Subject: Spray painting arm for our rental fleet

Hello,

We rent finishing equipment to small woodworking shops. We need a six-axis spray painting arm on a two-station swing beam: one piece is painted while the next is loaded. We would take 200 a year. Each unit moves between shops several times a year, is loaded by people without training, and gets knocked by trolleys.

The arm must carry 6 kg on an ISO 9409-1-40-4-M6 tool mount and reach 1 m from its waist axis to that mount. Each station takes 20 kg on our 400 mm square fixtures, at a loading height of 750 to 1,000 mm. Someone will lean on a station with 500 N. The top and all upright sides must be coated without anyone touching the piece, and the stations must change places within 3.5 seconds. Renters fit worktops of their own.

With our standard worktop of 610 x 450 mm, the arm's foot and the moving stations must stay inside a 2.7 m circle. The whole unit may weigh 320 kg. It stands on concrete, which may be drilled.

We spray water-borne paint only. Protection should be IP54. Controller, pump and 220 V supply stand apart and are ours. When the stop button is pressed, everything must hold still and the gun must shut. Units can spend six months in store and must still know their position when switched on. Our technicians service them on site with hand tools.

We aim for a works cost of 12,000 euros without controller, pump and gun. The maker is a machine builder with good outside suppliers. It can spend at most 3,000 euros on tooling for any one part, and has nobody who can fit gears by hand.

Please tell us what you would build, and where it falls short.

Regards,
Fleet purchasing

---

**What has to be carried**

The worst arm case is 6 kg at full stretch. The worst station case is 20 kg with a person leaning 500 N on the worktop's corner. The 3.5 s change sizes the beam drive.

**One centre for arm and beam**

| Choice | Taken | Rejected, and why |
|---|---|---|
| Beam's place | Round the arm's pedestal | Beside the arm: with the same beam the stations sweep 2.41 m, and a 0.28 m arm foot outside that, with 20 mm clearance, makes 2.71 m |
| Coating the back | Each table turns endlessly | A longer arm: 825 to the table centre + 200 half fixture + 150 spray distance = 1,175 mm, before the gun |
| Beam drive | Ring gear and pinion on a slewing ring | Hollow rotary reducer: no open teeth, but a dear unit for the cost aim |
| J2 reducer | Size 25, 245 N m | Size 42, 412 N m: its 159 mm flange overhangs the 137 mm joint barrel, and about 200 N m is needed |

Table centres lie 825 mm out. A turning worktop's corner then passes 446 mm from the axis, about 65 mm outside the conduit fittings on the arm's connector hoods and 30 mm clear of the hose bundle, which bulges further out below it. The worktop is 877 mm high.

The arm's links are 425 mm, then 120 up and 470 forward to the wrist centre, and 112 to the mount. With J2 90 mm ahead of the waist, reach is 90 + 425 + 485 + 112 = 1,112 mm.

**Torque, axis by axis**

The moving links weigh an estimated 28 kg, centred about 0.5 m from J2. Stretched, J2 holds 6 × 9.81 × 1.10 + 28 × 9.81 × 0.5 = about 200 N m. Here and for the wrist I take the tool's centre 75 mm beyond the mount.

| Axis | Needs, N m | Motor and reducer | Gives, rated / peak |
|---|---|---|---|
| J1 waist | 190 (19 kg m² at 10 rad/s²) | 750 W, 121:1 | 217 / 651 |
| J2 shoulder | 200 | 1,000 W, 121:1 | 245 / 612 |
| J3 elbow | 80 | 400 W, 121:1 | 115 / 346 |
| J4 roll | 12 | 200 W, belt 1.5:1, 50:1 | 25 / 56 |
| J5 bend | 12 | 100 W, 80:1 | 19 / 43 |
| J6 flange | 4.4 (load 75 mm off axis) | 100 W, 50:1 | 5.4 / 18 |
| J7 beam | 300 (70 kg m² at 4.3 rad/s²) | 750 W, 40:1, gears 6:1 | 300 / 600 |
| J8, J9 tables | 29 (0.8 kg m² at 36 rad/s²) | 400 W, 30:1 | 29 / 80 |

J1 to J6 use closed reducers with their own output bearings, so nobody sets a gear mesh by hand. J2 and J3 share one reducer size, seat and cover pattern. Eight M8 clamp the lower arm to each output. At 30 kN a screw, friction passes 8 × 30,000 × 0.15 × 0.032 = 1,150 N m, against a peak of 612.

**Beam and stations**

Loaded tables, housings and beam make about 70 kg m². At 300 N m they reach 75°/s in 0.3 s, so half a turn takes 180/75 + 0.3 = 2.7 s. A worktop's corner then passes the loader at 1.31 rad/s × 1.20 m = 1.6 m/s, so safety laser scanners low on the cabinet must stop the beam and the loading table while anyone is at that table, and the arm too when someone comes near from another side. Their cost and the floor they must watch have to be worked out, and whether paint mist blinds them has to be tested.

The pinion has 20 teeth of module 2, the ring 120. The gearbox's and bearing seat's pilots are bored in one set-up, which sets the backlash without hand fitting. At 300 N m the tooth force is 2.5 kN, or 2,500/(13.5 × 2 × 0.32) = 290 N/mm² at the root. At 600 N m that doubles, so normal swings stay at 300. Fatigue of roots and flanks, and a hard stop at 600, have to be worked out.

Each beam arm is 150 × 20 mm plate. Where its sides become parallel, leaning on the outermost corner, load and own weight give (494 + 300) N m / 10,000 mm³ = 79 N/mm². A 20 kg piece lowers the table by about 1 mm. A box beam would be stiffer, but needs a welded hub; plate needs cutting, drilling and two milled faces.

**Leads, hoses and paint**

Trunk cables rise through the hollow pedestal. At J1 they lie in two rolling loops of 45 mm bend radius, five times the thickest cable. Four wrist cables pass J4 inside a steel liner, because the shaft round them turns at about 2,100 rpm. At J5 the J6 cables form a coil that winds like a clock spring.

Paint and air hoses stay outside the arm, where they can be changed. Through the cabinet they run in a closed duct that drains below the floor panel.

**What 200 a year allows**

Die-casting tools exceed the tooling limit; sand patterns cost far less.

| Pieces | Material | Process | What it asks of the shape |
|---|---|---|---|
| Base | Cast iron | Sand cast, milled | Draft, one core, room for cutters |
| Turret, lower arm, elbow, wrist, the arm's covers | Aluminium A356 | Sand cast, machined | Draft, bosses tied to walls |
| Cabinet, pedestal, beam, end boxes, table crosses | S235 | Laser or plasma cut, sawn, welded | Seats machined after welding where they locate |
| Spindles, shafts, gears | C45 | Turned; gears hobbed and hardened | Round forms, access for the hob |
| Forearm tube, adapters, spindle housings, motor plates | 6061 | Turned or laser cut | Seats reached from few set-ups |
| Cable guides and bridge | PA12 | Nylon powder printed | No mould |
| Worktops | Plywood | Routed | Flat |

The base is iron because it stands still: its weight loads no motor. Motors, reducers, bearings, belts, connectors, buffers, valve and gun are bought.

**Building and servicing**

1. Weld the top frame, machine it, and weld it onto the cabinet's legs. The panels come last.
2. Fit swing drive, the cabinet's battery pack, slewing ring, guard, beam and pedestal.
3. Build the end housings on a bench and bolt them on.
4. Join waist drive, turret and base on a bench; set them on two dowels.
5. Add lower arm, elbow and forearm. Thread the wrist's cables through the liner, screw the wrist on, then fit their plugs.

The connector plate comes out 120 mm with its leads attached, for changing the arm's encoder cell. The cell of beam and tables hangs under the cabinet's top plate, behind a long panel. The guard opens in halves for greasing. Changing the J4 belt means taking off the wrist plugs and the liner's bridge.

**Against the brief**

| Target | Verdict |
|---|---|
| 6 kg | Met by calculation, 200 of 245 N m at J2; J6 allows the load 90 mm off its axis |
| ISO mount | Met: four M6 on a 40 mm circle, 25 mm recess, 6 mm dowel |
| 1 m reach | Met, 1,112 mm |
| 20 kg a station, 400 mm fixtures | Met: with its own weight the beam sees 300 N m, or 30 of 225 N/mm², and 400 mm fits the 450 mm worktop; 1 mm sag |
| 500 N lean | Beam 79 of 225, cross 160 of 235, spindle 210 of 305 N/mm²; spindle bearings see about 6 kN; the spindle's sharp shoulder, the beam's 16 mm seat and the bearings' static rating have to be worked out; to be tested |
| All upright sides and top | The tables turn every side to the gun; spray paths to be tested |
| Renters' worktops | Met for bolts 262 to 334 mm out along the cross's slots and 162 to 234 mm across; corners beyond the standard 379 mm have to be checked against the hoses |
| Loading by untrained people | Missed until scanners and stops keep beam, tables and arm off them |
| Change in 3.5 s | Met by calculation, 2.7 s |
| 2.7 m circle | Met, 2.41 m |
| Height 750 to 1,000 mm | Met, 877 mm |
| 320 kg | About 285 kg estimated without the scanners, new stops, seats, plug guard and lifting points, which must stay within the other 35 kg; to be weighed |
| IP54 | Arm, motors and plugs to be tested; cabinet and end housings miss it and only keep fingers from live or turning parts: their panels and covers need seats and gaskets all round, and their cable openings need seals, then a test |
| 220 V | Met by the motors, all 220 V types; their 4.1 kW, 19 A before losses, has to be checked against your supply |
| Stop | Spring brakes on all nine motors, and a gun valve that closes without current; to be tested |
| Six months' storage | Arm: 2.7 Ah / 0.5 mA = 5,400 h, seven months from a fresh cell, which must go in before each storage; beam and tables: 2.7 Ah / 0.25 mA = 10,800 h from a second pack in the cabinet, because a cell in the controller is lost to them when the unit is stored unplugged; the controller has none for them; both packs to be tested |
| Hand-tool service | To be tested; J1's motor needs the arm lifted off, and a hoist for it has to be chosen |
| Moves between shops | Not shown: lifting points have to be drawn and the centre of gravity worked out |
| Trolley knocks | Not shown: the blow on a parked station has to be calculated, and the cabinet's plug needs a guard |
| 12,000 euros | Not costed, and quotes must be added up before release; served by the shared reducer, plate beam and ring gear |
| 200 a year, 3,000 euros tooling | Patterns not costed; each must be quoted against the limit |

Weak spots:

- J2 to J6 have no hard stops; the controller alone keeps their range. J1 and J7 have buffers, whose full-speed blow has to be calculated and tested. J2 and J3 must get stops too, and J1's must move in, so that the arm can't reach the loader; the angles have to be worked out. J4 to J6 need stops to save their cables and hoses.
- With a gun fitted, its hoses limit J6 to half a turn each way; the spray paths must be shown to fit.
- The arm has no purge, so solvent paint is ruled out.
- The feet must be anchored. The drives of J1 and J7 together can put 1,250 N m into the floor, about 0.7 kN on each of four M12 anchors. A runaway beam's blow on its stop, taken as 20 kN at 139 mm, makes that 1.6 kN. Their pull from tipping has to be added.

Not yet in the model that follows are the scanners, the stops of J2 to J6 with J1's moved in, the lifting points, the plug's guard, and the seats, gaskets and seals of cabinet and end housings. It can't be released before all of them are made.

design.py (build123d, millimetres) builds the pieces and their assembly, and ends with product, the parts list, where each made piece names the folder of its shop programs. Its other words: bodies: what moves as one, the first standing still; joins: how the copies of a body hold; joints: a tree, each at 0 in the pose drawn; couples: gears, screws, belts and cables; cables: drawn only; order: each copy with the way it comes from, and how far; show: about six seconds of the product at work; carries: the load of its use; yearly: how many are made in a year; spec: the ratings, loads, sizes and flows of such a product; drives: what moves each axis; tools: tool points with their payload. Part 1 of 5:

FILE: design.py
"""Six-axis spray painting arm on a two-station swing beam."""
import math
from bisect import bisect
from collections import defaultdict
from dataclasses import dataclass, replace
from functools import cache
from itertools import accumulate

from build123d import *


# ---------------------------------------------------------------- axes and pose
BASE_Z = 855  # base face of the arm over the floor
A1, H2 = 90, 350  # J2 ahead of J1 and over the base face
L2 = 425  # J2 to J3
A3, L4 = 120, 470  # J4 over J3; J3 to the wrist centre
L6 = 112  # wrist centre to the tool face
TABLE_R = 825  # J7 to J8 and J9
POSE_J1, POSE_J3, POSE_J5 = -10, 6.5, -96.5  # standby pose, from home
FIT = 0.03  # a pilot is so much under its H7 seat
PRESS = 0.02  # interference of bearing rings and dowels
DOWEL_SLOT = 2  # the second dowel of a pair stands in a slot that points to the first, and is so much longer than wide
GASKET_T, GASKET_GAP = 1, 0.8  # gasket sheet, and what the screws leave of it
DRAFT = 1.5
SLOPE = math.tan(math.radians(DRAFT))

UP = (Align.CENTER, Align.CENTER, Align.MIN)
DOWN = (Align.CENTER, Align.CENTER, Align.MAX)
PX, NX, PY, NY, PZ, NZ = (1, 0, 0), (-1, 0, 0), (0, 1, 0), (0, -1, 0), (0, 0, 1), (0, 0, -1)

# ---------------------------------------------------------------- holes
PITCH = {3: 0.5, 4: 0.7, 5: 0.8, 6: 1, 8: 1.25, 10: 1.5, 12: 1.75, 18: 1, 32: 1.5}
CORE = {3: 2.5, 4: 3.3, 5: 4.2, 6: 5, 8: 6.8, 10: 8.5, 12: 10.2, 18: 17, 32: 30.5}
CLEAR = {3: 3.4, 4: 4.5, 5: 5.5, 6: 6.6, 8: 9, 10: 11, 12: 13.5}
COUNTERBORE = {3: 6, 4: 8, 5: 10, 6: 11, 8: 15, 10: 18, 12: 20}
MARK_SPAN = 36


@dataclass(frozen=True)
class Holes:
    """A pattern of like holes. They start at the points "at", on a face that looks along "out"."""
    at: tuple
    out: tuple
    d: float
    depth: float
    kind: str = "drill"  # drill, tap or ream
    blind: bool = False
    bore: float = 0  # counterbore or spot face: its floor lies at "at"
    above: float = 0  # and it reaches so far out from there
    sink: float = 0  # diameter of a 90 degree countersink
    fine: float = 0  # pitch of a fine thread
    run_out: float = 3  # pitches of drilled hole under a blind thread

    @property
    def pitch(self):
        return self.fine or PITCH[self.d]

    @property
    def core(self):
        return self.d - self.fine if self.fine else CORE[self.d] if self.kind == "tap" else round(self.d - 0.2, 1) if self.kind == "ream" else self.d

    @property
    def drilled(self):
        return self.depth + (self.run_out * self.pitch if self.kind == "tap" else 2) * (self.blind and self.kind != "drill")

    def from_behind(self, stock=0):
        """The same through holes, as they are drilled from the other side."""
        return replace(self, at=tuple(tuple(Vector(p) - Vector(self.out) * (self.depth + stock)) for p in self.at), out=tuple(-v for v in self.out), depth=self.depth + stock, bore=0, above=0)


def clear(at, out, m, depth, sunk=0):
    """Clearance holes for screws M m; sunk is the height of a counterbore over the head's seat."""
    return Holes(at, out, CLEAR[m], depth, bore=COUNTERBORE[m] if sunk else 0, above=sunk)


def countersunk(at, out, m, depth):
    return Holes(at, out, CLEAR[m], depth, sink=2.24 * m)


def tapped(at, out, m, depth, blind=True):
    return Holes(at, out, m, depth, "tap", blind)


def zero_mark(at, out, depth=5):
    """A hole for the pin of the mastering gauge. With its axis at 0 it lines up with its mate on the next link, MARK_SPAN away."""
    return Holes((at,), out, 4, depth, blind=True)


def circle(pcd, count, start=0, centre=(0, 0)):
    turns = [math.radians(start + 360 * k / count) for k in range(count)]
    return [(centre[0] + pcd / 2 * math.cos(t), centre[1] + pcd / 2 * math.sin(t)) for t in turns]


def corners(u, v, centre=(0, 0)):
    return [(centre[0] + a * u, centre[1] + b * v) for a, b in ((1, 1), (-1, 1), (-1, -1), (1, -1))]


def on_x(x, points):
    return tuple((x, y, z) for y, z in points)


def on_y(y, points):
    return tuple((x, y, z) for x, z in points)


def on_z(z, points):
    return tuple((x, y, z) for x, y in points)


def drill(*patterns):
    """Cuts hole patterns into the part that is being built."""
    for h in patterns:
        out = Vector(h.out)
        with Locations(*[Plane(p, z_dir=out) for p in h.at]):
            Cylinder(h.d / 2, h.depth, align=DOWN, mode=Mode.SUBTRACT)
            if h.drilled > h.depth:
                Cylinder(h.core / 2, h.drilled, align=DOWN, mode=Mode.SUBTRACT)
            if h.bore:
                Cylinder(h.bore / 2, h.above, align=UP, mode=Mode.SUBTRACT)
            if h.sink:
                Cone(h.d / 2, h.sink / 2, (h.sink - h.d) / 2, align=DOWN, mode=Mode.SUBTRACT)


def dowel_slot(hole, spot):
    """The outline of the slot that goes with a dowel's round hole, on z = 0."""
    way = Vector(spot) - Vector(hole.at[0])
    return Pos(spot) * SlotCenterToCenter(DOWEL_SLOT, hole.d, rotation=math.degrees(math.atan2(way.Y, way.X)))


def threads(*patterns):
    return [{"male": False, "d": h.d, "pitch": h.pitch, "from": list(p), "to": list(Vector(p) - Vector(h.out) * h.depth)} for h in patterns for p in h.at]


# ---------------------------------------------------------------- shapes
def half_section(profile):
    """Half the section of a round piece, on XZ. A corner is (diameter, z), with a third number for a chamfer or, if negative, a radius."""
    with BuildSketch() as half:
        with BuildLine():
            Polyline(*[(p[0] / 2, p[1]) for p in profile], close=True)
        make_face()
        for d, z, size in [p for p in profile if len(p) == 3]:
            corner = half.vertices().sort_by_distance((d / 2, z, 0))[0]
            if size > 0:
                chamfer(corner, size)
            else:
                fillet(corner, -size)
    return Plane.XZ * half.sketch


def turned(profile, at=Plane.XY):
    """The solid that a half section sweeps about the z axis of a plane."""
    with BuildPart() as piece:
        revolve(half_section(profile), Axis.Z)
    return at * piece.part


def seat(d, mouth, floor, at=Plane.XY, lead=0.5):
    """A bore along z, with a lead-in chamfer at its mouth."""
    return turned([(0, mouth), (d + 2 * lead, mouth), (d, mouth + math.copysign(lead, floor - mouth)), (d, floor), (0, floor)], at)


def along_x(y=0, z=0, way=1):
    return Plane((0, y, z), x_dir=PY, z_dir=(way, 0, 0))


def along_y(x=0, z=0, way=1):
    return Plane((x, 0, z), x_dir=PX, z_dir=(0, way, 0))


def rod(d, start, end, at=Plane.XY):
    return at * Solid.make_cylinder(d / 2, abs(end - start), Plane.XY.offset(min(start, end)))


def block(x0, x1, y0, y1, z0, z1):
    return Solid.make_box(x1 - x0, y1 - y0, z1 - z0, Plane((x0, y0, z0)))


def teardrop(z, x0, r0, x1, r1):
    """Two circles on the x axis, joined by their tangents."""
    s = (r0 - r1) / (x1 - x0)
    c = math.sqrt(1 - s * s)
    a, b, d, e = (x0 + r0 * s, r0 * c, z), (x0 + r0 * s, -r0 * c, z), (x1 + r1 * s, -r1 * c, z), (x1 + r1 * s, r1 * c, z)
    return Wire([Edge.make_three_point_arc(a, (x0 - r0, 0, z), b), Edge.make_line(b, d), Edge.make_three_point_arc(d, (x1 + r1, 0, z), e), Edge.make_line(e, a)])


def dog_bone(z, r, waist):
    """Two hubs of radius r, L2 apart, joined by hollow arcs that come within waist of the middle."""
    arc = ((L2 / 2) ** 2 + waist ** 2 - r ** 2) / (2 * (r - waist))
    x, y = r * L2 / 2 / (r + arc), r * (waist + arc) / (r + arc)
    ring = [(x, y), (-r, 0), (x, -y), (L2 / 2, -waist), (L2 - x, -y), (L2 + r, 0), (L2 - x, y), (L2 / 2, waist), (x, y)]
    return Wire([Edge.make_three_point_arc(*[(*p, z) for p in ring[k:k + 3]]) for k in range(0, 8, 2)])


def full_section(x, y0, y1, half, n):
    """A section across X, y0 to y1 wide and half high to each side of the parting, with draft. n: 2 is an ellipse, 7 nearly square."""
    y, wide, edges = (y0 + y1) / 2, (y1 - y0) / 2, []
    for high in (half, -half):
        lean = SLOPE * half
        turns = [k * math.pi / 400 for k in range(401)]
        rise = [abs(math.sin(t)) ** (2 / n) if 0 < k < 400 else 0 for k, t in enumerate(turns)]
        fine = [Vector(x, y + (wide - lean * r) * math.copysign(abs(math.cos(t)) ** (2 / n), math.cos(t)), high * r) for t, r in zip(turns, rise)]
        run = [0, *accumulate((b - a).length for a, b in zip(fine, fine[1:]))]
        spots = [(bisect(run, s := run[-1] * k / 16) - 1, s) for k in range(1, 16)]
        points = [fine[0], *(fine[i] + (fine[i + 1] - fine[i]) * ((s - run[i]) / (run[i + 1] - run[i])) for i, s in spots), fine[-1]]
        ways = [Vector(0, -lean, way * high).normalized() * (run[-1] / 16) for way in (1, -1)]
        edges.append(Edge.make_spline(points, ways, parameters=list(range(17)), scale=False))
    return Wire(edges)


def gear_outline(module, teeth, backlash):
    """Involute spur teeth of 20 degrees, as a hob leaves them; a tooth points along +x."""
    pitch, alpha = module * teeth / 2, math.radians(20)
    base, tip, root, nose = pitch * math.cos(alpha), pitch + module, pitch - 1.25 * module, 0.25 * module
    involute = lambda r: math.tan(math.acos(base / r)) - math.acos(base / r)
    half = lambda r: (math.pi * module / 2 - backlash) / (2 * pitch) + involute(pitch) - involute(r)
    form = math.hypot(base, max(pitch * math.sin(alpha) - module / math.sin(alpha), 0))
    flank = [(r, half(r)) for r in (form, (form + tip) / 2 - 0.2 * module, tip)]
    land = half(form) + nose / root

    def spot(r, turn):
        return r * math.cos(turn), r * math.sin(turn), 0

    edges = []
    for k in range(teeth):
        t, step = 2 * math.pi * k / teeth, 2 * math.pi / teeth
        rising, falling = [spot(r, t - a) for r, a in flank], [spot(r, t + a) for r, a in flank[::-1]]
        floor = [falling[-1], spot(root, t + land), spot(root, t + step - land), spot(form, t + step - half(form))]
        edges += [Edge.make_three_point_arc(*rising), Edge.make_line(rising[-1], falling[0]), Edge.make_three_point_arc(*falling)]
        edges += [Edge.make_line(a, b) for a, b in zip(floor, floor[1:])]
    return Face(Wire(edges))


# ================================================================ bought parts
CAP_HEAD = {3: (5.5, 2.5), 4: (7, 3), 5: (8.5, 4), 6: (10, 5), 8: (13, 6), 10: (16, 8), 12: (18, 10)}  # ISO 4762: head, key
BUTTON_HEAD = {4: (7.6, 2.2), 5: (9.5, 2.75), 6: (10.5, 3.3)}  # ISO 7380: head, height
SMALL_KEY = {3: 2, 4: 2.5, 5: 3, 6: 4, 8: 5}
STANDARD = {"Cap screw": "ISO4762", "Countersunk screw": "ISO10642", "Button screw": "ISO7380", "Set screw": "ISO4026"}
KEYS = {8: (3, 1.2), 14: (5, 2), 19: (6, 2.5), 20: (6, 2.5), 25: (4, 1.5)}  # DIN 6885: shaft, key width, height over the shaft; the hollow 25 takes a small key
DRAW_BOLTS = {14: (5, 45), 19: (6, 40)}  # motor shaft: thread in its end, and length of the bolt that holds an input gear


def make_screw(name):
    kind, size = name.rsplit(" M", 1)
    m, length = map(int, size.split("x"))
    tip = [(m, -length, 0.1 * m), (0, -length)]
    if kind == "Cap screw":
        top, key, profile = m, CAP_HEAD[m][1], [(0, m), (CAP_HEAD[m][0], m, 0.1 * m), (CAP_HEAD[m][0], 0), (m, 0)]
    elif kind == "Button screw":
        head, top = BUTTON_HEAD[m]
        key, profile = SMALL_KEY[m], [(0, top), (0.55 * head, top), (0.9 * head, 0.45 * top), (head, 0.15 * top), (head, 0), (m, 0)]
    elif kind == "Countersunk screw":
        top, key, profile = 0, SMALL_KEY[m], [(0, 0), (2.24 * m, 0), (m, -0.62 * m)]
    else:
        top, key, profile = 0, m / 2, [(0, 0), (m, 0)]
    with BuildPart() as screw:
        add(turned(profile + tip))
        with BuildSketch(Plane.XY.offset(top)):
            RegularPolygon(key / 2, 6, major_radius=False)
        extrude(amount=-0.4 * m, mode=Mode.SUBTRACT)
    return screw.part


def make_ring(bore, outside, width):
    """A washer, a spacer or one ring of a bearing."""
    with BuildPart() as ring:
        Cylinder(outside / 2, width, align=UP)
        Hole(bore / 2)
    return ring.part


def make_hexagon(flats, bore, height):
    with BuildPart() as nut:
        with BuildSketch():
            RegularPolygon(flats / 2, 6, major_radius=False)
            Circle(bore / 2, mode=Mode.SUBTRACT)
        extrude(amount=height)
    return nut.part


def make_dowel(d, length):
    return turned([(0, 0), (d, 0, 0.1 * d), (d, length, 0.1 * d), (0, length)])


DIAMOND_LAND, DIAMOND_RELIEF = 2, 30  # width of the two lands, and slope of the flats beside them


def make_diamond_pin(d, length):
    """Its lower half is pressed in. The head bears on two lands, on +y and -y, and gives way along x."""
    head, slope = (d - FIT) / 2, math.tan(math.radians(DIAMOND_RELIEF))
    with BuildPart() as pin:
        add(turned([(0, 0), (d, 0, 0.1 * d), (d, length / 2), (2 * head, length / 2), (2 * head, length, 0.1 * d), (0, length)]))
        with BuildSketch(Plane.XY.offset(length / 2)):
            land = math.sqrt(head ** 2 - (DIAMOND_LAND / 2) ** 2)
            wide = DIAMOND_LAND / 2 + land * slope
            Circle(d)
            Polygon((wide, 0), (0, wide / slope), (-wide, 0), (0, -wide / slope), align=None, mode=Mode.SUBTRACT)
        extrude(amount=length / 2, mode=Mode.SUBTRACT)
    return pin.part


def make_inner_ring(bore, outside, width):
    return make_ring(bore, bore + 0.32 * (outside - bore), width)


def make_outer_ring(bore, outside, width):
    """With the balls, the cage and the seals."""
    inside, lip = bore + 0.32 * (outside - bore) + 0.1, outside - 0.3 * (outside - bore)
    return turned([(inside, 0.3), (lip, 0.3), (lip, 0), (outside, 0, 0.3), (outside, width, 0.3), (lip, width), (lip, width - 0.3), (inside, width - 0.3)])


def make_o_ring(bore, cord):
    with BuildPart() as ring:
        Torus((bore + cord) / 2, cord / 2)
    return ring.part


def make_shaft_seal(shaft, outside, width):
    h = outside - shaft
    case = [(shaft + a * h, b * width) for a, b in ((0.93, 0), (1, 0.1), (1, 0.9), (0.93, 1), (0.76, 1), (0.72, 0.95), (0.72, 0.28))]
    lip = [(shaft + 2 * a * width, b * width) for a, b in ((0.3, 0.28), (0.25, 0.42), (0.36, 0.6), (0.36, 0.88), (0.23, 0.95), (0, 0.72), (0.205, 0.28), (0.22, 0))]
    return turned(case + lip)


def keyed_shaft(d, start, end):
    """A shaft along z with its parallel key on +x."""
    w, high = KEYS[d]
    add(rod(d, start, end))
    add(block(0, d / 2 + high, -w / 2, w / 2, start + 0.2 * (end - start), end - 2))


def keyed_bore(d, start, end):
    w, high = KEYS[d]
    add(rod(d, start, end), mode=Mode.SUBTRACT)
    add(block(0, d / 2 + high + 0.3, -w / 2, w / 2, start, end), mode=Mode.SUBTRACT)


@dataclass(frozen=True)
class Servo:
    """An AC servo motor with brake and absolute encoder; its flange face is z = 0 and its shaft points up."""
    watts: int
    frame: float
    length: float
    shaft: int
    shaft_length: float
    pilot: float
    pcd: float
    screw: int
    flange: float
    round_to: float  # diameter over the corners
    plug: float  # height of the plugs, on +y
    torque: float
    grams: float
    power_at: float = 0.5  # middle of the power plug, as a share of the length

    @property
    def holes(self):
        return clear(on_z(-self.flange, circle(self.pcd, 4, 45)), NZ, self.screw, self.flange)

    @property
    def shaft_threads(self):
        return [tapped(((0, 0, self.shaft_length),), PZ, DRAW_BOLTS[self.shaft][0], 18)] if self.shaft in DRAW_BOLTS else []

    @property
    def brake_at(self):
        return -0.6 * self.length

    @property
    def encoder_at(self):
        return -0.82 * self.length


SERVO = {
    100: Servo(100, 40, 92, 8, 25, 30, 46, 4, 5, 53, 6, 0.32, 650, 0.41),
    200: Servo(200, 60, 100, 14, 30, 50, 70, 5, 7, 79, 10, 0.64, 1300),
    400: Servo(400, 60, 118, 14, 30, 50, 70, 5, 7, 79, 10, 1.27, 1700),
    750: Servo(750, 80, 140, 19, 35, 70, 90, 6, 8, 104, 12, 2.39, 3000),
    1000: Servo(1000, 80, 155, 19, 35, 70, 90, 6, 8, 104, 12, 3.18, 3600),
}
MOTOR_PILOT = 3


def servo_section(m):
    """The square body, relieved at the corners for the screws and their key."""
    with BuildSketch() as section:
        Rectangle(m.frame, m.frame)
        Circle(m.round_to / 2 - 1, mode=Mode.INTERSECT)
        with Locations(*circle(m.pcd + 1, 4, 45)):
            Circle(m.screw + 0.7, mode=Mode.SUBTRACT)
    return section.sketch


def make_servo_stator(m):
    with BuildPart() as stator:
        with BuildSketch():
            Rectangle(m.frame, m.frame)
            Circle(m.round_to / 2, mode=Mode.INTERSECT)
        extrude(amount=-m.flange)
        extrude(servo_section(m), amount=m.brake_at)
        Cylinder((m.pilot - FIT) / 2, MOTOR_PILOT, align=UP)
        add(rod(m.frame / 2 + 1, -m.flange - 4, m.brake_at), mode=Mode.SUBTRACT)  # air gap
        Hole(m.shaft / 2 + 0.53)  # front bearing
        add(block(-0.15 * m.frame, 0.15 * m.frame, m.frame / 2, m.frame / 2 + m.plug, -(m.power_at + 0.1) * m.length, -(m.power_at - 0.1) * m.length))  # power and brake plug
        drill(m.holes)
    return stator.part


def make_servo_rotor(m):
    with BuildPart() as rotor:
        add(rod(m.shaft + 1, MOTOR_PILOT, m.encoder_at - 4))
        add(rod(m.frame / 2, -m.flange - 4.3, m.brake_at + 0.3))  # magnets
        keyed_shaft(m.shaft, MOTOR_PILOT, m.shaft_length)
        drill(*m.shaft_threads)
    return rotor.part


def make_servo_brake(m):
    with BuildPart() as brake:
        extrude(Pos(0, 0, m.brake_at) * servo_section(m), amount=m.encoder_at - m.brake_at)
        add(rod(m.shaft + 1.06, m.brake_at, m.encoder_at), mode=Mode.SUBTRACT)  # rear bearing
    return brake.part


def make_servo_encoder(m):
    with BuildPart() as encoder:
        extrude(Pos(0, 0, m.encoder_at) * servo_section(m), amount=-m.length - m.encoder_at)
        add(rod(m.shaft + 3, m.encoder_at, m.encoder_at - 5), mode=Mode.SUBTRACT)
        add(block(-0.12 * m.frame, 0.12 * m.frame, m.frame / 2, m.frame / 2 + m.plug, 2 - m.length, m.encoder_at - 2))  # signal plug
    return encoder.part


@dataclass(frozen=True)
class Reducer:
    """A closed reducer with its own output bearing. The flange's input side is z = 0, and the output looks up."""
    name: str
    od: float
    flange: float
    pcd: float
    count: int
    screw: int
    body: float
    depth: float  # of the body, below the flange
    case_top: float
    out_z: float
    out_d: float
    out_pcd: float
    out_count: int
    out_screw: int
    hub: float  # diameter of the input
    grams: float
    back_pcd: float = 0  # threads for the motor or its adapter
    back_screw: int = 0
    back_pilot: float = 0
    back_deep: float = 0

    @property
    def holes(self):
        return clear(on_z(self.flange, self.ring), PZ, self.screw, self.flange)

    @property
    def ring(self):
        return circle(self.pcd, self.count, 180 / self.count)

    @property
    def out_ring(self):
        return circle(self.out_pcd, self.out_count, 180 / self.out_count)

    @property
    def out_holes(self):
        return Holes(on_z(self.out_z, self.out_ring), PZ, self.out_screw, 2.2 * self.out_screw, "tap")

    @property
    def back_holes(self):
        return Holes(on_z(-self.depth, circle(self.back_pcd, 4, 45 * (self.back_screw == 4))), NZ, self.back_screw, 2.4 * self.back_screw, "tap")


RV42 = Reducer("cycloidal reducer size 42, 121 to 1, 412 N m", 159, 16, 147, 12, 6, 135, 24, 30, 36, 112, 80, 6, 10, 30, 6300, 120, 6, 100, 8)
RV25 = Reducer("cycloidal reducer size 25, 121 to 1, 245 N m", 133, 16, 123, 12, 5, 113, 24, 30, 36, 94, 64, 8, 8, 30, 3800, 100, 5, 84, 8)
SW20 = Reducer("strain wave reducer, hollow shaft, size 20, 50 to 1, 25 N m", 95, 8, 84, 12, 3, 74, 25.5, 15, 19, 62, 46, 8, 4, 26, 1330)
SW17 = Reducer("strain wave reducer, flat unit, size 17, 80 to 1, 22 N m", 80, 7, 72, 8, 3, 62, 5, 16, 22, 48, 25, 6, 4, 8, 620)
SW14 = Reducer("strain wave reducer, motor flange unit, size 14, 50 to 1, 5.4 N m", 70, 6, 62, 8, 3, 54, 16, 13, 16, 42, 34, 8, 3, 16, 460, 46, 4, 30, 3.5)
ADAPTER_T, INPUT_GEAR_TOP = 12, 24
GREASE_WAY_D, WAIST_PORT_ANGLES = 5, (120, 60)
GREASE_PORTS = {RV42: [circle(92, 1, a)[0] for a in WAIST_PORT_ANGLES], RV25: [(0, 0), (-19, 0)]}  # inlet and outlet, through the output
RV42_DOWEL, RV25_DOWEL = (Holes(((x, 0, r.out_z),), PZ, 8, 12, "ream", True) for r, x in ((RV42, RV42.out_pcd / 2), (RV25, 23)))  # clocks the output, so that its ports meet their ways
SW20_BORE, SW20_END, SW20_END_D, SW20_INPUT_PCD = 21, -31.5, 38, 31.5
SW20_INPUT = Holes(on_z(SW20_END, circle(SW20_INPUT_PCD, 6)), NZ, 3, 5.5, "tap")
SW14_SET_SCREW = Holes(((-SW14.hub / 2, 0, -4),), NX, 3, 4.4, "tap")
SW17_END = -21


def make_reducer_case(r):
    floor = max(r.back_deep + 2 - r.depth, -r.depth / 2) if r in (RV42, RV25) else 2
    with BuildPart() as case:
        add(turned([(0, -r.depth), (r.body - FIT, -r.depth, 0.8), (r.body - FIT, 0), (r.od, 0), (r.od, r.flange), (r.body - FIT, r.flange), (r.body - FIT, r.case_top, 0.8),
                    (r.out_d + 0.06, r.case_top), (r.out_d + 0.06, floor), (0, floor)]))
        Hole(r.hub / 2 + 0.04)
        drill(r.holes)
        if r.back_pcd:
            add(rod(r.back_pilot, -r.depth, r.back_deep - r.depth), mode=Mode.SUBTRACT)
            drill(r.back_holes)
    return case.part


def make_reducer_output(r):
    floor = max(r.back_deep + 2 - r.depth, -r.depth / 2) if r in (RV42, RV25) else 2
    with BuildPart() as output:
        add(turned([(0, floor + 0.2), (r.out_d - FIT, floor + 0.2), (r.out_d - FIT, r.out_z, 0.5), (0, r.out_z)]))
        add(rod(r.hub + 0.6, floor, r.out_z - 3 * (r != SW20)), mode=Mode.SUBTRACT)
        drill(r.out_holes)
        if r in GREASE_PORTS:
            with Locations(*GREASE_PORTS[r]):
                Hole(GREASE_WAY_D / 2)
            drill(RV42_DOWEL if r == RV42 else RV25_DOWEL)
    return output.part


def make_input_gear(r, motor):
    """The sun pinion of a cycloidal reducer; a bolt draws it onto the end of the motor's shaft, and its hub carries the seal's lip."""
    motor_face = -r.depth - ADAPTER_T
    start = motor_face + MOTOR_PILOT + 0.5
    with BuildPart() as gear:
        add(turned([(0, start), (r.hub, start, 0.5), (r.hub, 6, 2), (18, 6), (18, 14), (r.hub - 4, 14), (r.hub - 4, INPUT_GEAR_TOP, 0.5), (0, INPUT_GEAR_TOP)]))
        keyed_bore(motor.shaft, start, motor_face + motor.shaft_length)
        Hole(CLEAR[DRAW_BOLTS[motor.shaft][0]] / 2)
    return gear.part


def make_wave_generator(r):
    with BuildPart() as shaft:
        if r == SW20:
            add(turned([(SW20_BORE, SW20_END), (SW20_END_D, SW20_END), (SW20_END_D, -r.depth - 0.3), (r.hub, -r.depth - 0.3), (r.hub, r.out_z - 0.5), (SW20_BORE, r.out_z - 0.5)]))
            drill(SW20_INPUT)
        elif r == SW17:
            add(rod(r.hub, -r.depth, r.out_z - 3.3))
            keyed_shaft(r.hub, SW17_END, -r.depth)
        else:
            add(rod(r.hub, r.back_deep - r.depth, r.out_z - 4.5))
            keyed_bore(8, -r.depth, SERVO[100].shaft_length - r.depth)
            drill(SW14_SET_SCREW)
    return shaft.part


# Planetary gearbox of the beam: the output face is z = 0.
SWING_BOX_L, SWING_BOX_PILOT, SWING_BOX_SHAFT, SWING_BOX_COLLAR, SWING_BOX_RATIO = 112, 80, 20, 3.5, 40
SWING_BOX_HOLES = clear(on_z(-10, circle(100, 4, 45)), NZ, 6, 10)
SWING_BOX_MOTOR = Holes(on_z(-SWING_BOX_L, circle(SERVO[750].pcd, 4)), NZ, 6, 14, "tap")


def make_swing_gearbox_case():
    with BuildPart() as case:
        with BuildSketch():
            RectangleRounded(84, 84, 6)
        extrude(amount=-10)
        add(rod(82, 0, -SWING_BOX_L))
        with BuildSketch(Plane.XY.offset(-SWING_BOX_L)):
            RectangleRounded(80, 80, 8, rotation=45)
        extrude(amount=30)
        Cylinder((SWING_BOX_PILOT - FIT) / 2, 3, align=UP)
        Hole(15.04)
        add(rod(62, -30, -60), mode=Mode.SUBTRACT)  # room of the planets
        add(rod(SERVO[750].pilot, -SWING_BOX_L, 4 - SWING_BOX_L), mode=Mode.SUBTRACT)
        drill(SWING_BOX_HOLES, SWING_BOX_MOTOR)
    return case.part


def make_swing_gearbox_output():
    with BuildPart() as shaft:
        add(rod(61, -30.2, -59.8))
        add(rod(30, -31, SWING_BOX_COLLAR))
        keyed_shaft(SWING_BOX_SHAFT, SWING_BOX_COLLAR, 32)
    return shaft.part


def make_swing_gearbox_input():
    with BuildPart() as hub:
        add(rod(30, 3.3 - SWING_BOX_L, -60.1))
        keyed_bore(19, -SWING_BOX_L, 37 - SWING_BOX_L)
    return hub.part


# Right-angle planetary gearbox of a table: the output face is z = 0, the motor lies along -y.
TABLE_BOX_DROP, TABLE_BOX_L, TABLE_BOX_PILOT, TABLE_BOX_RATIO = 38, 85, 50, 30
TABLE_BOX_SPOTS = corners(35, 20)
TABLE_BOX_HOLES = clear(on_z(-7, TABLE_BOX_SPOTS), NZ, 5, 7)
TABLE_BOX_MOTOR = Holes(on_y(-TABLE_BOX_L, circle(SERVO[400].pcd, 4, 45, (0, -TABLE_BOX_DROP))), NY, 5, 12, "tap")
TABLE_BOX_IN = Plane((0, -TABLE_BOX_L, -TABLE_BOX_DROP), x_dir=NX, z_dir=PY)


def make_table_gearbox_case():
    with BuildPart() as case:
        with BuildSketch():
            RectangleRounded(84, 58, 7)
        extrude(amount=-7)
        add(rod(57, 0, -68))
        add(rod(54, 0, TABLE_BOX_L, TABLE_BOX_IN))
        with BuildSketch(TABLE_BOX_IN):
            RectangleRounded(60, 60, 5)
        extrude(amount=16)
        Cylinder((TABLE_BOX_PILOT - FIT) / 2, 3, align=UP)
        add(rod(17.08, 3, -20), mode=Mode.SUBTRACT)
        add(rod(40.6, -20, -56), mode=Mode.SUBTRACT)  # room of the bevel wheel
        add(rod(24.08, 0, TABLE_BOX_L - 15, TABLE_BOX_IN), mode=Mode.SUBTRACT)
        add(rod(SERVO[400].pilot, 0, 4, TABLE_BOX_IN), mode=Mode.SUBTRACT)
        drill(TABLE_BOX_HOLES, TABLE_BOX_MOTOR)
    return case.part


def make_table_gearbox_output():
    with BuildPart() as shaft:
        add(rod(40, -20.2, -55.8))
        add(rod(17, -21, 3))
        keyed_shaft(14, 3, 30)
    return shaft.part


def make_table_gearbox_input():
    """Along z, as the motor's shaft lies."""
    with BuildPart() as hub:
        add(rod(24, 3.3, TABLE_BOX_L - 20.4))
        keyed_bore(14, 0, 32)
    return hub.part


# Bolted crossed roller bearing 160 x 295 x 35: the slewing ring of the beam
SLEW_D, SLEW_OD, SLEW_B, SLEW_PITCH, SLEW_ROLLER = 160, 295, 35, 227.5, 14
SLEW_INNER, SLEW_OUTER = circle(184, 12, 15), circle(270, 12)
SLEW_THREADS = Holes(on_z(SLEW_B, SLEW_INNER), PZ, 10, SLEW_B, "tap")
SLEW_GREASE = [Holes(((u * SLEW_OD / 2, v * SLEW_OD / 2, SLEW_B / 2),), (u, v, 0), 6, 8, "tap") for u, v in circle(2, 2, 15)]


def make_slewing_outer_ring():
    p, h, c = SLEW_PITCH + 0.5, 0.707 * SLEW_ROLLER, SLEW_B / 2
    with BuildPart() as ring:
        add(turned([(p, 0), (SLEW_OD, 0, 1.5), (SLEW_OD, SLEW_B, 1.5), (p, SLEW_B), (p, c + h), (p + 2 * h, c), (p, c - h)]))
        drill(clear(on_z(SLEW_B, SLEW_OUTER), PZ, 10, SLEW_B), *SLEW_GREASE, *[Holes(h.at, h.out, 3, (SLEW_OD - SLEW_PITCH) / 2) for h in SLEW_GREASE])
    return ring.part


def make_slewing_inner_ring():
    p, h, c = SLEW_PITCH, 0.707 * SLEW_ROLLER, SLEW_B / 2
    with BuildPart() as ring:
        add(turned([(SLEW_D, 0, 1.5), (p - 0.5, 0), (p - 0.5, c - h), (p, c - h), (p + 2 * h, c), (p, c + h), (p - 0.5, c + h), (p - 0.5, SLEW_B), (SLEW_D, SLEW_B, 1.5)]))
        drill(SLEW_THREADS)
    return ring.part


# Toothed belts of 3 mm pitch, 6 wide, and their pulleys
BELT_PITCH, BELT_W, BELT_BACK, BELT_LAND = 3, 6, 0.8, 0.38
PULLEY_FLANGE, PULLEY_FACE, PULLEY_HUB = 1, 7, 6
PULLEY_L = PULLEY_HUB + 2 * PULLEY_FLANGE + PULLEY_FACE
PULLEY_MID = PULLEY_HUB + PULLEY_FLANGE + PULLEY_FACE / 2


def pitch_radius(teeth):
    return teeth * BELT_PITCH / (2 * math.pi)


def belt_centres(teeth, n1, n2):
    b = BELT_PITCH * (teeth - (n1 + n2) / 2)
    return (b + math.sqrt(b * b - 8 * (pitch_radius(n1) - pitch_radius(n2)) ** 2)) / 4


def make_pulley(teeth, bore):
    """The hub lies on z = 0; an M3 set screw in it bears on the shaft from -x."""
    r = pitch_radius(teeth) - BELT_LAND
    with BuildPart() as pulley:
        Cylinder(bore / 2 + 5, PULLEY_HUB, align=UP)
        with Locations((0, 0, PULLEY_HUB), (0, 0, PULLEY_L - PULLEY_FLANGE)):
            Cylinder(r + 2, PULLEY_FLANGE, align=UP)
        with BuildSketch(Plane.XY.offset(PULLEY_HUB + PULLEY_FLANGE)):
            Circle(r)
            with PolarLocations(r - 0.3, teeth):
                Circle(0.95, mode=Mode.SUBTRACT)
        extrude(amount=PULLEY_FACE)
        keyed_bore(bore, 0, PULLEY_L)
        drill(pulley_thread(bore))
    return pulley.part


def pulley_thread(bore):
    return Holes(((-bore / 2 - 5, 0, PULLEY_HUB / 2),), NX, 3, 5.4, "tap")


def make_belt(n1, n2, centres):
    """The belt's back and cords; its teeth lie in the pulleys' grooves."""
    loop = lambda over: teardrop(-BELT_W / 2, 0, pitch_radius(n1) + over, centres, pitch_radius(n2) + over)
    with BuildPart() as belt:
        extrude(Face(loop(BELT_BACK), [loop(-BELT_LAND)]), amount=BELT_W, dir=PZ)
    return belt.part


@dataclass(frozen=True)
class Gland:
    """A cable gland; the panel's face is z = 0."""
    name: str
    d: float  # entry thread, major diameter
    pitch: float
    thread: float  # length of the entry thread, from the hexagon
    flats: float  # spanner size of body and dome nut
    height: float  # above the panel, tightened
    hexagon: float  # top of the body's hexagon
    neck: float  # inside the dome nut
    seal: float  # outside of the seal
    cable: float  # that the seal is closed on


GLAND_M32 = Gland("cable gland M32 x 1.5, cable 11 to 21 mm, nylon, IP68", 32, 1.5, 10, 36, 35, 8.4, 31.2, 26.2, 21)
GLAND_PG29 = Gland("cable gland PG29, cable 18 to 25 mm, nylon, IP68", 37, 1.588, 11, 42, 39, 9.4, 36.6, 30.9, 25)
GLAND_RING = 1  # sealing ring under the hexagon, squeezed
GLAND_NUT, GLAND_NUT_T, GLAND_PANEL = 41, 7, 2  # spanner size and thickness of the M32 locknut, and the panel that it clamps


def gland_hexagon(s, z, h):
    with BuildPart() as hexagon:
        with Locations((0, 0, z)):
            Cylinder(0.578 * s, h, align=UP)
        chamfer(hexagon.faces().sort_by(Axis.Z)[-1].edges(), 0.05 * s)
        with BuildSketch(Plane.XY.offset(z)):
            RegularPolygon(s / 2, 6, major_radius=False)
        extrude(amount=h, mode=Mode.INTERSECT)
    return hexagon.part


def make_cable_gland_body(g):
    r, top, end, way = g.d / 2, 0.66 * g.height, GLAND_RING - g.thread, g.cable / 2 + 0.4
    with BuildPart() as body:
        add(gland_hexagon(g.flats, GLAND_RING, g.hexagon - GLAND_RING))
        with BuildSketch(Plane.XZ):  # entry thread below, neck for the dome nut above
            Polygon((0, end), (r - 0.7, end), (r, end + 0.7), (r, GLAND_RING + 0.5), (g.neck / 2, GLAND_RING + 0.5), (g.neck / 2, top), (0, top), align=None)
        revolve(axis=Axis.Z)
        with BuildSketch(Plane.XZ):  # cable bore, and the pocket of the seal
            Polygon((0, end - 1), (way, end - 1), (way, g.hexagon), (g.seal / 2, g.hexagon), (g.seal / 2, top + 1), (0, top + 1), align=None)
        revolve(axis=Axis.Z, mode=Mode.SUBTRACT)
    return body.part


def make_cable_gland_seal(g):
    with BuildPart() as seal:
        with BuildSketch(Plane.XZ):
            Polygon((g.cable / 2, g.hexagon), (g.seal / 2 - 0.05, g.hexagon), (g.seal / 2 - 0.05, 0.7 * g.height), (g.cable / 2 + 0.6, 0.93 * g.height), (g.cable / 2, 0.93 * g.height), align=None)
        revolve(axis=Axis.Z)
        with BuildSketch():  # the sealing ring under the hexagon
            Circle(g.flats / 2)
            Circle(g.d / 2 + 0.1, mode=Mode.SUBTRACT)
        extrude(amount=GLAND_RING)
    return seal.part


def make_cable_gland_dome_nut(g):
    low, mouth = g.hexagon + 1, g.cable / 2 + 0.7
    with BuildPart() as nut:
        add(gland_hexagon(g.flats, low, 0.64 * g.height - low))
        with BuildSketch(Plane.XZ):  # the rounded dome
            with BuildLine():
                Polyline((0, low), (0.48 * g.flats, low), (0.48 * g.flats, 0.7 * g.height))
                RadiusArc((0.48 * g.flats, 0.7 * g.height), (mouth + 0.5, g.height), -0.42 * g.flats)
                Polyline((mouth + 0.5, g.height), (0, g.height), (0, low))
            make_face()
        revolve(axis=Axis.Z)
        with BuildSketch(Plane.XZ):  # thread, then the cone that squeezes the seal
            Polygon((0, low - 1), (g.neck / 2 + 0.05, low - 1), (g.neck / 2 + 0.05, 0.67 * g.height), (g.seal / 2, 0.7 * g.height + 0.1), (mouth, 0.93 * g.height), (mouth, g.height + 1), (0, g.height + 1), align=None)
        revolve(axis=Axis.Z, mode=Mode.SUBTRACT)
    return nut.part


def make_cable_gland_locknut():
    with BuildPart() as nut:
        add(gland_hexagon(GLAND_NUT, GLAND_PANEL, GLAND_NUT_T), rotation=(180, 0, 0))
        Hole(GLAND_M32.d / 2 + 0.05)
    return nut.part


# Heavy-duty connector, size 16B: the panel's face is z = 0, the long side lies along y
SOCKET_CUT, SOCKET_SPOTS, SOCKET_H, HOOD_TOP = (36, 86), corners(16, 51.5), 27, 84
SOCKET_W, SOCKET_L, LEVER_T, LEVER_REACH = 43, 93.5, 3, 60
SOCKET_HOLES = clear(on_z(4, SOCKET_SPOTS), PZ, 4, 4)

# Coding: a socket has guide pins at two of its insert's four screws and guide bushes at the others, its hood the reverse. In a wrong socket pin meets pin before a contact touches
CODE_SPOTS, CODE_PIN_D, CODE_PIN_L, CODE_PLAY = corners(27 / 2, 77.5 / 2), 4, 10, 0.2
CODES = {"Power": (0, 1), "Signal": (1, 2), "Connector": (0, 2)}  # where the socket has its pins: the arm's power, the arm's encoders, the station
INSERT_KEY, INSERT_KEY_Y = (6, 2, 8), 41  # keeps a hood from going on end for end


def coding(pins, way):
    """Guide pins at the places named, and bushes at the others, on a mating face that looks up (1) or down (-1)."""
    for k, spot in enumerate(CODE_SPOTS):
        at = Plane((*spot, SOCKET_H), z_dir=(0, 0, way))
        if k in pins:
            add(turned([(0, 0), (CODE_PIN_D, 0), (CODE_PIN_D, CODE_PIN_L, 0.5), (0, CODE_PIN_L)], at))
        else:
            add(seat(CODE_PIN_D + CODE_PLAY, 0, -CODE_PIN_L - 1, at), mode=Mode.SUBTRACT)


def make_connector_socket(code):
    with BuildPart() as socket:
        with BuildSketch(Plane.YZ):  # two locking levers, each a bow round one end
            Polygon((22, 11), (42, 11), (LEVER_REACH, 24), (LEVER_REACH, 38), (LEVER_REACH - 6, 38), (42, SOCKET_H), (22, SOCKET_H), align=None)
            mirror(about=Plane.YZ)
        extrude(amount=SOCKET_W / 2 + LEVER_T, both=True)
        Box(SOCKET_W, 2 * (LEVER_REACH - LEVER_T), HOOD_TOP, align=UP, mode=Mode.SUBTRACT)
        with BuildSketch():
            RectangleRounded(SOCKET_W, 113, 4)
        extrude(amount=4)
        with BuildSketch():
            RectangleRounded(SOCKET_W, SOCKET_L, 4)
        extrude(amount=SOCKET_H)
        with BuildSketch():  # the insert's terminals
            Rectangle(33, 78)
        extrude(amount=-8)
        with Locations((0, INSERT_KEY_Y, SOCKET_H)):
            Box(*INSERT_KEY, align=UP)
        coding(code, 1)
        drill(SOCKET_HOLES)
    return socket.part


CONDUIT_D, FITTING_M, FITTING_L, FITTING_THREAD = 28, 32, 30, 11
HOOD_THREAD = Holes(((0, 0, HOOD_TOP),), PZ, FITTING_M, 14, "tap")
STATION_HOOD_THREAD = replace(HOOD_THREAD, d=GLAND_PG29.d, fine=GLAND_PG29.pitch)  # PG29 to DIN 40430, for the floor cable's gland


def make_connector_hood(code, entry):
    with BuildPart() as hood:
        with BuildSketch(Plane.XY.offset(SOCKET_H)):
            RectangleRounded(SOCKET_W, SOCKET_L, 4)
        with BuildSketch(Plane.XY.offset(HOOD_TOP)):
            RectangleRounded(SOCKET_W - 0.5, 76, 5)
        loft()
        with Locations(*[(x, y, SOCKET_H + 6) for x, y in corners(22.5, 32)]):  # locking pegs
            Cylinder(3, 4, rotation=(0, 90, 0))
        add(block(-19, 19, -35, 35, SOCKET_H + 12, HOOD_TOP - entry.depth), mode=Mode.SUBTRACT)
        with Locations((0, INSERT_KEY_Y, SOCKET_H)):
            Box(*[size + 2 * CODE_PLAY for size in INSERT_KEY], align=UP, mode=Mode.SUBTRACT)
        coding([k for k in range(len(CODE_SPOTS)) if k not in code], -1)
        drill(entry)
    return hood.part


def fitting_body(length):
    add(turned([(0, -FITTING_THREAD), (FITTING_M, -FITTING_THREAD, 1), (FITTING_M, 0), (38, 0), (38, length, 2), (0, length)]))
    with BuildSketch() as flats:
        RegularPolygon(20, 6, major_radius=False)
    extrude(flats.sketch, amount=8)
    add(rod(25, -FITTING_THREAD, length), mode=Mode.SUBTRACT)


def make_conduit_fitting():
    with BuildPart() as fitting:
        fitting_body(FITTING_L)
        add(rod(CONDUIT_D + 0.4, 6, FITTING_L), mode=Mode.SUBTRACT)
    return fitting.part


ARM_CABLE_D, STATION_CABLE_D = GLAND_M32.cable, GLAND_PG29.cable
TRUNK_D, ELBOW_FITTING_Z, ELBOW_FITTING_L = 25, 40, 42


def make_elbow_fitting():
    """Its mouth looks along -y."""
    r = ELBOW_FITTING_Z / 2
    with BuildPart() as fitting:
        fitting_body(r)
        with Locations((0, 0, 8)), PolarLocations(19, 12, 15):  # ribs of the nut
            Box(2, 3, r - 10, align=UP)
        with BuildSketch(Plane.XY.offset(r)):
            Circle(16.5)
            Circle(12.5, mode=Mode.SUBTRACT)
        revolve(axis=Axis((0, -r, r), PX), revolution_arc=90)
        add(turned([(25, r), (36, r, 1), (36, ELBOW_FITTING_L, 1.5), (TRUNK_D + 0.4, ELBOW_FITTING_L), (TRUNK_D + 0.4, r + 2), (25, r + 2)], along_y(0, ELBOW_FITTING_Z, -1)))
    return fitting.part


SWITCH_M, SWITCH_L = 18, 50


def make_home_switch():
    """Its sensing face is z = 0."""
    return turned([(0, 0), (SWITCH_M, 0, 1), (SWITCH_M, -SWITCH_L, 1), (8, -SWITCH_L), (8, -SWITCH_L - 6), (0, -SWITCH_L - 6)])


def make_snap_bush(hole, length):
    """Lines a cable hole; its collar lies on z = 0, and its barb catches behind the hole."""
    return turned([(hole - 2.4, 1.5), (hole + 3, 1.5), (hole + 3, 0), (hole - 0.1, 0), (hole - 0.1, -length), (hole + 0.9, -length), (hole - 1, -length - 1.5), (hole - 2.4, -length - 1.5)])


def make_grease_nipple(m):
    with BuildPart() as nipple:
        add(turned([(0, -5.5), (m, -5.5, 0.5), (m, 0), (4.5, 0), (4.5, 6), (6.5, 7.5, -1.5), (4, 10.5), (0, 10.5)]))
        add(make_hexagon(m + 1, 3, 3))
    return nipple.part


def make_grease_plug():
    """DIN 906, M8x1; its outer end is z = 0."""
    with BuildPart() as plug:
        add(turned([(0, 0), (8, 0), (8, -8, 0.6), (0, -8)]))
        with BuildSketch():
            RegularPolygon(2, 6, major_radius=False)
        extrude(amount=-4, mode=Mode.SUBTRACT)
    return plug.part


def make_parallel_key(wide, length):
    """DIN 6885 A, of square section; it lies on z = 0, along x."""
    with BuildPart() as key:
        with BuildSketch():
            SlotOverall(length, wide)
        extrude(amount=wide)
    return key.part


BEAM_CONDUIT_D, CLIP_REACH = 22, 24


def make_p_clip():
    """Its screw hole is the origin; the conduit runs along y."""
    r = BEAM_CONDUIT_D / 2 + 0.2
    with BuildPart() as clip:
        add(rod(2 * r + 4, -7.5, 7.5, along_y(-CLIP_REACH, r + 2)))
        add(block(-CLIP_REACH, 8, -7.5, 7.5, 0, 2))
        add(rod(2 * r, -7.5, 7.5, along_y(-CLIP_REACH, r + 2)), mode=Mode.SUBTRACT)
        Hole(CLEAR[6] / 2)
    return clip.part


# Rubber-lined P-clip of the hose bundle; it lies on z = 0, and the bundle runs along y
BUNDLE_D, HOSE_CLIP_W, HOSE_CLIP_T, HOSE_CLIP_LINER, HOSE_CLIP_BEND = 14, 12, 0.8, 1.5, 1.5
HOSE_CLIP_REACH, HOSE_CLIP_END = 14, 20  # from the bundle's axis to the screw, and to the end of the legs
HOSE_CLIP_Z, HOSE_CLIP_LEGS = BUNDLE_D / 2 + HOSE_CLIP_LINER + HOSE_CLIP_T, 2 * HOSE_CLIP_T + 0.2


def make_hose_clip_band():
    low = HOSE_CLIP_T / 2
    r, bend, high = HOSE_CLIP_Z - low, HOSE_CLIP_BEND + low, HOSE_CLIP_LEGS - low
    fall = math.degrees(math.asin((HOSE_CLIP_Z - high - bend) / (r + bend)))
    knee = (r + bend) * math.cos(math.radians(fall))
    with BuildPart() as band:
        with BuildLine(Plane.XZ) as path:
            Line((HOSE_CLIP_END, low), (0, low))
            CenterArc((0, HOSE_CLIP_Z), r, -90, -270 - fall)
            CenterArc((knee, high + bend), bend, 180 - fall, 90 + fall)
            Line((knee, high), (HOSE_CLIP_END, high))
        with BuildSketch(Plane((HOSE_CLIP_END, 0, low), x_dir=PY, z_dir=NX)):
            Rectangle(HOSE_CLIP_W, HOSE_CLIP_T)
        sweep(path=path.line)
        with Locations((HOSE_CLIP_REACH, 0, HOSE_CLIP_LEGS)):
            Hole(5.3 / 2, HOSE_CLIP_LEGS)
        fillet(band.edges().filter_by(Axis.Z).group_by(Axis.X)[-1], 0.4 * HOSE_CLIP_W)
    return band.part


def make_hose_clip_liner():
    with BuildPart() as liner:
        with BuildSketch(Plane.YZ) as channel:  # it grips the band's edges
            with Locations((0, HOSE_CLIP_LINER / 2)):
                Rectangle(HOSE_CLIP_W + 2.4, HOSE_CLIP_LINER + 2 * HOSE_CLIP_T)
            with Locations((0, HOSE_CLIP_T / 2)):
                Rectangle(HOSE_CLIP_W + 0.1, HOSE_CLIP_T + 0.1, mode=Mode.SUBTRACT)
            with Locations((0, -0.5)):
                Rectangle(HOSE_CLIP_W - 4, 1.2, mode=Mode.SUBTRACT)
        extrude(amount=6.5)
        revolve(channel.sketch, axis=Axis((0, 0, HOSE_CLIP_Z), PY), revolution_arc=292)
        split(bisect_by=Plane.XY)  # the screw presses the lips flat
    return liner.part


BUFFER_D, SWING_BUFFER, WAIST_BUFFER = 25, (30, 8, 10), (16, 6, 7)  # height, thread and length of the stud


def make_buffer(height, m, stud):
    return turned([(0, -stud), (m, -stud, 0.1 * m), (m, 0), (BUFFER_D, 0), (BUFFER_D, height, -2), (0, height)])


SADDLE_H, SADDLE_TIE = 10, 6.3
SADDLE_SEAT = clear(((0, 0, 2),), PZ, 5, 2, SADDLE_H - 2)


def make_tie_saddle():
    """The cables lie on it along y; their tie runs through it, over the screw's head."""
    with BuildPart() as saddle:
        with BuildSketch():
            RectangleRounded(15, 22, 3)
        extrude(amount=SADDLE_H)
        with Locations((0, 0, SADDLE_TIE)):
            Box(15, 9, 3, mode=Mode.SUBTRACT)
        drill(SADDLE_SEAT)
    return saddle.part


def make_lock_nut():
    """M6, with its nylon insert."""
    with BuildPart() as nut:
        add(make_hexagon(10, 6, 5.2))
        add(turned([(6, 5.2), (9.4, 5.2), (9.4, 7, 0.7), (6, 7)]))
    return nut.part


LUG_EYE_T, LUG_WIRE = 1, (15, 0, 3.4)  # where the earth wire leaves its lug


def make_earth_lug():
    with BuildPart() as lug:
        Cylinder(4.5, LUG_EYE_T, align=UP)
        with BuildSketch(Plane.XZ):  # neck
            Polygon((3, 0), (6, 0), (8, 1.6), (8, 3), (7, 3), (5, LUG_EYE_T), (3, LUG_EYE_T), align=None)
        extrude(amount=1.5, both=True)
        add(rod(4.4, 7, LUG_WIRE[0], along_x(0, LUG_WIRE[2])))
        Hole(5.3 / 2)
    return lug.part


# Latching connectors of the wrist, one for power and one for the encoder of each axis; the panel's face is z = 0
POWER_CUT, ENCODER_CUT, PLUG_PANEL, PLUG_BACK, PLUG_MOUTH, PLUG_TOP = (14, 10), (10, 8), 2, -20, 1, 12


def make_panel_socket(wide, high):
    with BuildPart() as socket:
        Box(wide + 2, high + 2, PLUG_MOUTH, align=UP)
        with BuildSketch():
            RectangleRounded(wide - 0.2, high - 0.2, 1.5)
        extrude(amount=PLUG_BACK)
        with BuildSketch(Plane.XZ):  # barbs
            Polygon((-wide / 2 - 0.5, -PLUG_PANEL - 0.05), (0.2 - wide / 2, -7), (wide / 2 - 0.2, -7), (wide / 2 + 0.5, -PLUG_PANEL - 0.05), align=None)
        extrude(amount=2, both=True)
        add(block(1.2 - wide / 2, wide / 2 - 1.2, 1.2 - high / 2, high / 2 - 1.2, -9, PLUG_MOUTH), mode=Mode.SUBTRACT)
    return socket.part


def make_panel_plug(wide, high):
    with BuildPart() as plug:
        add(block(1.3 - wide / 2, wide / 2 - 1.3, 1.3 - high / 2, high / 2 - 1.3, -8.5, PLUG_MOUTH))
        with BuildSketch(Plane.XY.offset(PLUG_MOUTH)):
            RectangleRounded(wide, high, 1)
        extrude(amount=PLUG_TOP - PLUG_MOUTH)
    return plug.part


# 3/2 solenoid valve G1/8 with its push-in fittings and silencer; it lies on its side on z = 0
VALVE_T, VALVE_SPOTS = 18, [(-17.5, 9), (17.5, 9)]
VALVE_OUT, VALVE_IN, VALVE_LEAD = (0, 30, VALVE_T / 2), (-8, -30, VALVE_T / 2), (68, 27.5, VALVE_T / 2)
VALVE_HOLES = clear(on_z(VALVE_T, VALVE_SPOTS), PZ, 3, VALVE_T)


def make_trigger_valve():
    with BuildPart() as valve:
        add(block(-27, 34, -13.5, 13.5, 0, VALVE_T))
        add(block(34, 60, -13.5, 38.5, 0.5, VALVE_T - 0.5))  # coil and plug
        add(rod(13, 60, VALVE_LEAD[0], along_x(*VALVE_LEAD[1:])))
        for x, y, z in (VALVE_OUT, VALVE_IN, (8, -28, VALVE_T / 2)):
            add(rod(12, 0, y, along_y(x, z)))
        drill(VALVE_HOLES)
    return valve.part


BATTERY_SPOTS = [(-34, 0), (34, 0)]

def make_battery_pack():
    with BuildPart() as pack:
        Box(56, 19, 19, align=UP)
        fillet(pack.edges().filter_by(Axis.X).group_by(Axis.Z)[-1], 6)
        Box(76, 10, 2, align=UP)
        drill(clear(on_z(2, BATTERY_SPOTS), PZ, 3, 2))
    return pack.part


# Automatic air spray gun: the nozzle points along -y, the side face x = GUN_HALF bears on the bracket
GUN_HALF, GUN_TIP, GUN_SPOTS = 20, 74, [(-10, 0), (16, 0)]
GUN_THREADS = Holes(on_x(GUN_HALF, GUN_SPOTS), PX, 5, 10, "tap")
GUN_PORTS = [(x, 46, 40) for x in (-11, 0, 11)]


def make_spray_gun():
    with BuildPart() as gun:
        Box(2 * GUN_HALF, 56, 2 * GUN_HALF)
        fillet(gun.edges().filter_by(Axis.Y), 4)
        add(turned([(0, -64), (12, -64), (24, -58), (30, -56), (30, -44), (22, -44), (22, -28), (36, -28), (36, 66, 2), (14, 66), (14, 80), (24, 80, 1), (24, 100, 2), (0, 100)], along_y()))
        with Locations((0, 10 - GUN_TIP, 11), (0, 10 - GUN_TIP, -11)):  # horns of the air cap
            Box(8, 20, 6)
        for y in (-42, 52):  # fan and atomising valves
            add(turned([(0, 0), (8, 0), (8, 22), (16, 22, 1), (16, 34, 1.5), (0, 34)], Plane((0, y, 0), z_dir=NZ)))
        for x, y, z in GUN_PORTS:  # paint, atomising air and pilot air
            add(rod(10, 0, z, Plane((x, y, 0))))
        add([rod(4, -2, GUN_PORTS[1][2], Plane((0, GUN_PORTS[1][1], 0))), rod(4, -56, GUN_PORTS[1][1] + 2, along_y()), rod(1.3, -GUN_TIP, -56, along_y())], mode=Mode.SUBTRACT)  # way of the paint
        drill(GUN_THREADS)
    return gun.part


PULL_W, PULL_H = 24, 70


def make_panel_pull():
    """A recessed pull that snaps into sheet of 2 mm; the sheet's face is z = 0."""
    with BuildPart() as pull:
        with BuildSketch():
            RectangleRounded(PULL_W + 8, PULL_H + 8, 4)
        extrude(amount=1.5)
        with BuildSketch():
            RectangleRounded(PULL_W - 0.4, PULL_H - 0.4, 2)
        extrude(amount=-14)
        with BuildSketch(Plane.XZ):  # barbs
            Polygon((-PULL_W / 2 - 0.5, -2.05), (0.3 - PULL_W / 2, -8), (PULL_W / 2 - 0.3, -8), (PULL_W / 2 + 0.5, -2.05), align=None)
        extrude(amount=12, both=True)
        add(block(1.4 - PULL_W / 2, PULL_W / 2 - 1.4, 1.4 - PULL_H / 2, PULL_H / 2 - 1.4, -12.8, 2), mode=Mode.SUBTRACT)
    return pull.part


# The work: a beech knife block on its painting fixture
FIXTURE_H, FIXTURE_POST = 48, 150


def make_work_fixture():
    with BuildPart() as fixture:
        Box(280, 280, 5, align=UP)
        with BuildSketch(Plane.XY.offset(5)):
            RectangleRounded(400, 400, 25)
        extrude(amount=FIXTURE_H - 5)
        add(block(-40, 40, -75, 75, FIXTURE_H, FIXTURE_H + 40))
        with Locations((0, -35, 0), (0, 35, 0)):
            Cylinder(28, FIXTURE_POST, align=UP)
    return fixture.part


def make_knife_block():
    with BuildPart() as knife_block:
        with BuildSketch(Plane.YZ):
            Polygon((-100, 0), (135, 0), (-30, 188), (-104, 120), (-86, 98), (-100, 84), align=None)
        extrude(amount=55, both=True)
        with BuildSketch(Plane((0, -67, 154), x_dir=PX, z_dir=(0, -68, 74))):  # knife slots
            with GridLocations(50, 20, 2, 4):
                Rectangle(36, 4)
        extrude(amount=-60, both=True, mode=Mode.SUBTRACT)
    return knife_block.part


# ================================================================ cabinet
CAB_X, CAB_Y, CAB_TOP, TOP_T = 720, 470, 608, 12
TUBE, RAIL_H, TUBE_WALL, TUBE_R = 40, 20, 2, 3
FOOT_X, FOOT_Y, FOOT_T, FOOT_OUT = 95, 70, 8, 20
RAIL_LOW = 150  # underside of the lower rails
LEG_L = CAB_TOP - TOP_T - FOOT_T
OPENING_H = CAB_TOP - TOP_T - RAIL_LOW - 2 * RAIL_H
OPENING_Z = RAIL_LOW + RAIL_H + OPENING_H / 2
PANEL_T, PANEL_GAP = 2, 2
STRIP_W, STRIP_T, STRIP_L, STRIP_HOLE, STRIP_PITCH = 25, 5, 380, 16, 300
PANEL_PIN = 5  # an upright panel hangs on two pins while its screws are out
CAB_SOCKET, CAB_GLAND = (130, -53), (0, -158)  # on the connector panel
CAB_EARTH, VALVE_AT, FLOOR_BUSH_AT, FLOOR_BUSH_D = (-250, -150), (-110, 90), (-230, 62.5), 12
PULL_AT = (275, 55)
PINION_HOLE_D, SEAT_SPOT_D, SEAT_SPOT = 47, 206, 1  # the bearing seat stands on a faced spot

# Swing drive: pinion and ring gear under the slewing ring
MODULE, RING_TEETH, PINION_TEETH, BACKLASH = 2, 120, 20, 0.08
PINION_AT = (-MODULE * (RING_TEETH + PINION_TEETH) / 2, 0)
SEAT_H, GEAR_H, GEAR_FACE, GEAR_FLANGE, GEAR_LIP = 46, 44, 14, 15, 5
SEAT_Z = CAB_TOP - SEAT_SPOT
SLEW_Z = SEAT_Z + SEAT_H
SLEW_TOP = SLEW_Z + SLEW_B
BEAM_T, BEAM_SEAT = 20, 4
BEAM_Z = SLEW_TOP - BEAM_SEAT
BEAM_TOP = BEAM_Z + BEAM_T

# The guard comes off in two halves, to grease the gears and the slewing ring; seams, posts and screws
GUARD_D, GUARD_T, GUARD_H, GUARD_ARC, GUARD_SCREW_Z, GUARD_ANGLES, GUARD_POST = 336, 2, 72, 179.6, 18, (-30, 30), 10
GUARD_HOLES = [clear(((u * GUARD_D / 2, v * GUARD_D / 2, GUARD_SCREW_Z),), (u, v, 0), 5, GUARD_T + 1) for u, v in (circle(2, 1, a)[0] for a in GUARD_ANGLES)]
GUARD_POST_THREAD = tapped(((GUARD_POST / 2, 0, GUARD_SCREW_Z),), PX, 5, GUARD_POST, False)

# A dog under the gear carrier meets a buffer 3 degrees beyond each end of the swing; it is also the home switch's target
DOG_R, DOG_BAR, DOG_HALF_ANGLE, DOG_ANGLE, STOP_OVER, SWITCH_GAP = 138, 25, 11, -90, 3, 2.5
DOG_SPOTS = [(DOG_R, y) for y in (-15, 15)]
STOP_BLOCK_W, STOP_BLOCK_T, STOP_BLOCK_H, SWING_BUFFER_R, SWING_BUFFER_Z = 30, 25, 28, 139, 15
STOP_BLOCK_THREAD = tapped(((0, 0, 0),), PZ, SWING_BUFFER[1], STOP_BLOCK_T, False)

# The conduits of the beam are clipped to two bars under the top plate
CONDUIT_Y, CONDUIT_BAR_L = 24, 170
CONDUIT_BAR_THREAD = tapped(((CLIP_REACH, 0, 0),), PZ, 6, STRIP_T, False)

TOP_SEAT_HOLES = clear(on_z(0, SLEW_INNER), NZ, 10, TOP_T)
TOP_GEARBOX_THREADS = tapped(on_z(0, circle(100, 4, 45, PINION_AT)), NZ, 6, TOP_T, False)
TOP_EARTH_THREAD = replace(tapped(on_z(0, [CAB_EARTH]), NZ, 5, 8), run_out=2)
TOP_SWITCH_THREAD = tapped(on_z(0, circle(2 * DOG_R, 1, DOG_ANGLE)), NZ, SWITCH_M, TOP_T, False)
STRIP_THREADS = tapped(on_z(STRIP_T, [(STRIP_HOLE - STRIP_W / 2, y * STRIP_PITCH / 2) for y in (-1, 1)]), PZ, 5, STRIP_T, False)
STRIP_PIN_HOLE = Holes(((STRIP_HOLE - STRIP_W / 2, 0, STRIP_T),), PZ, PANEL_PIN - PRESS, STRIP_T, "ream")


def make_tube(width, height, length):
    with BuildPart() as tube:
        with BuildSketch():
            RectangleRounded(width, height, TUBE_R)
            RectangleRounded(width - 2 * TUBE_WALL, height - 2 * TUBE_WALL, TUBE_R - TUBE_WALL, mode=Mode.SUBTRACT)
        extrude(amount=length / 2, both=True)
    return tube.part
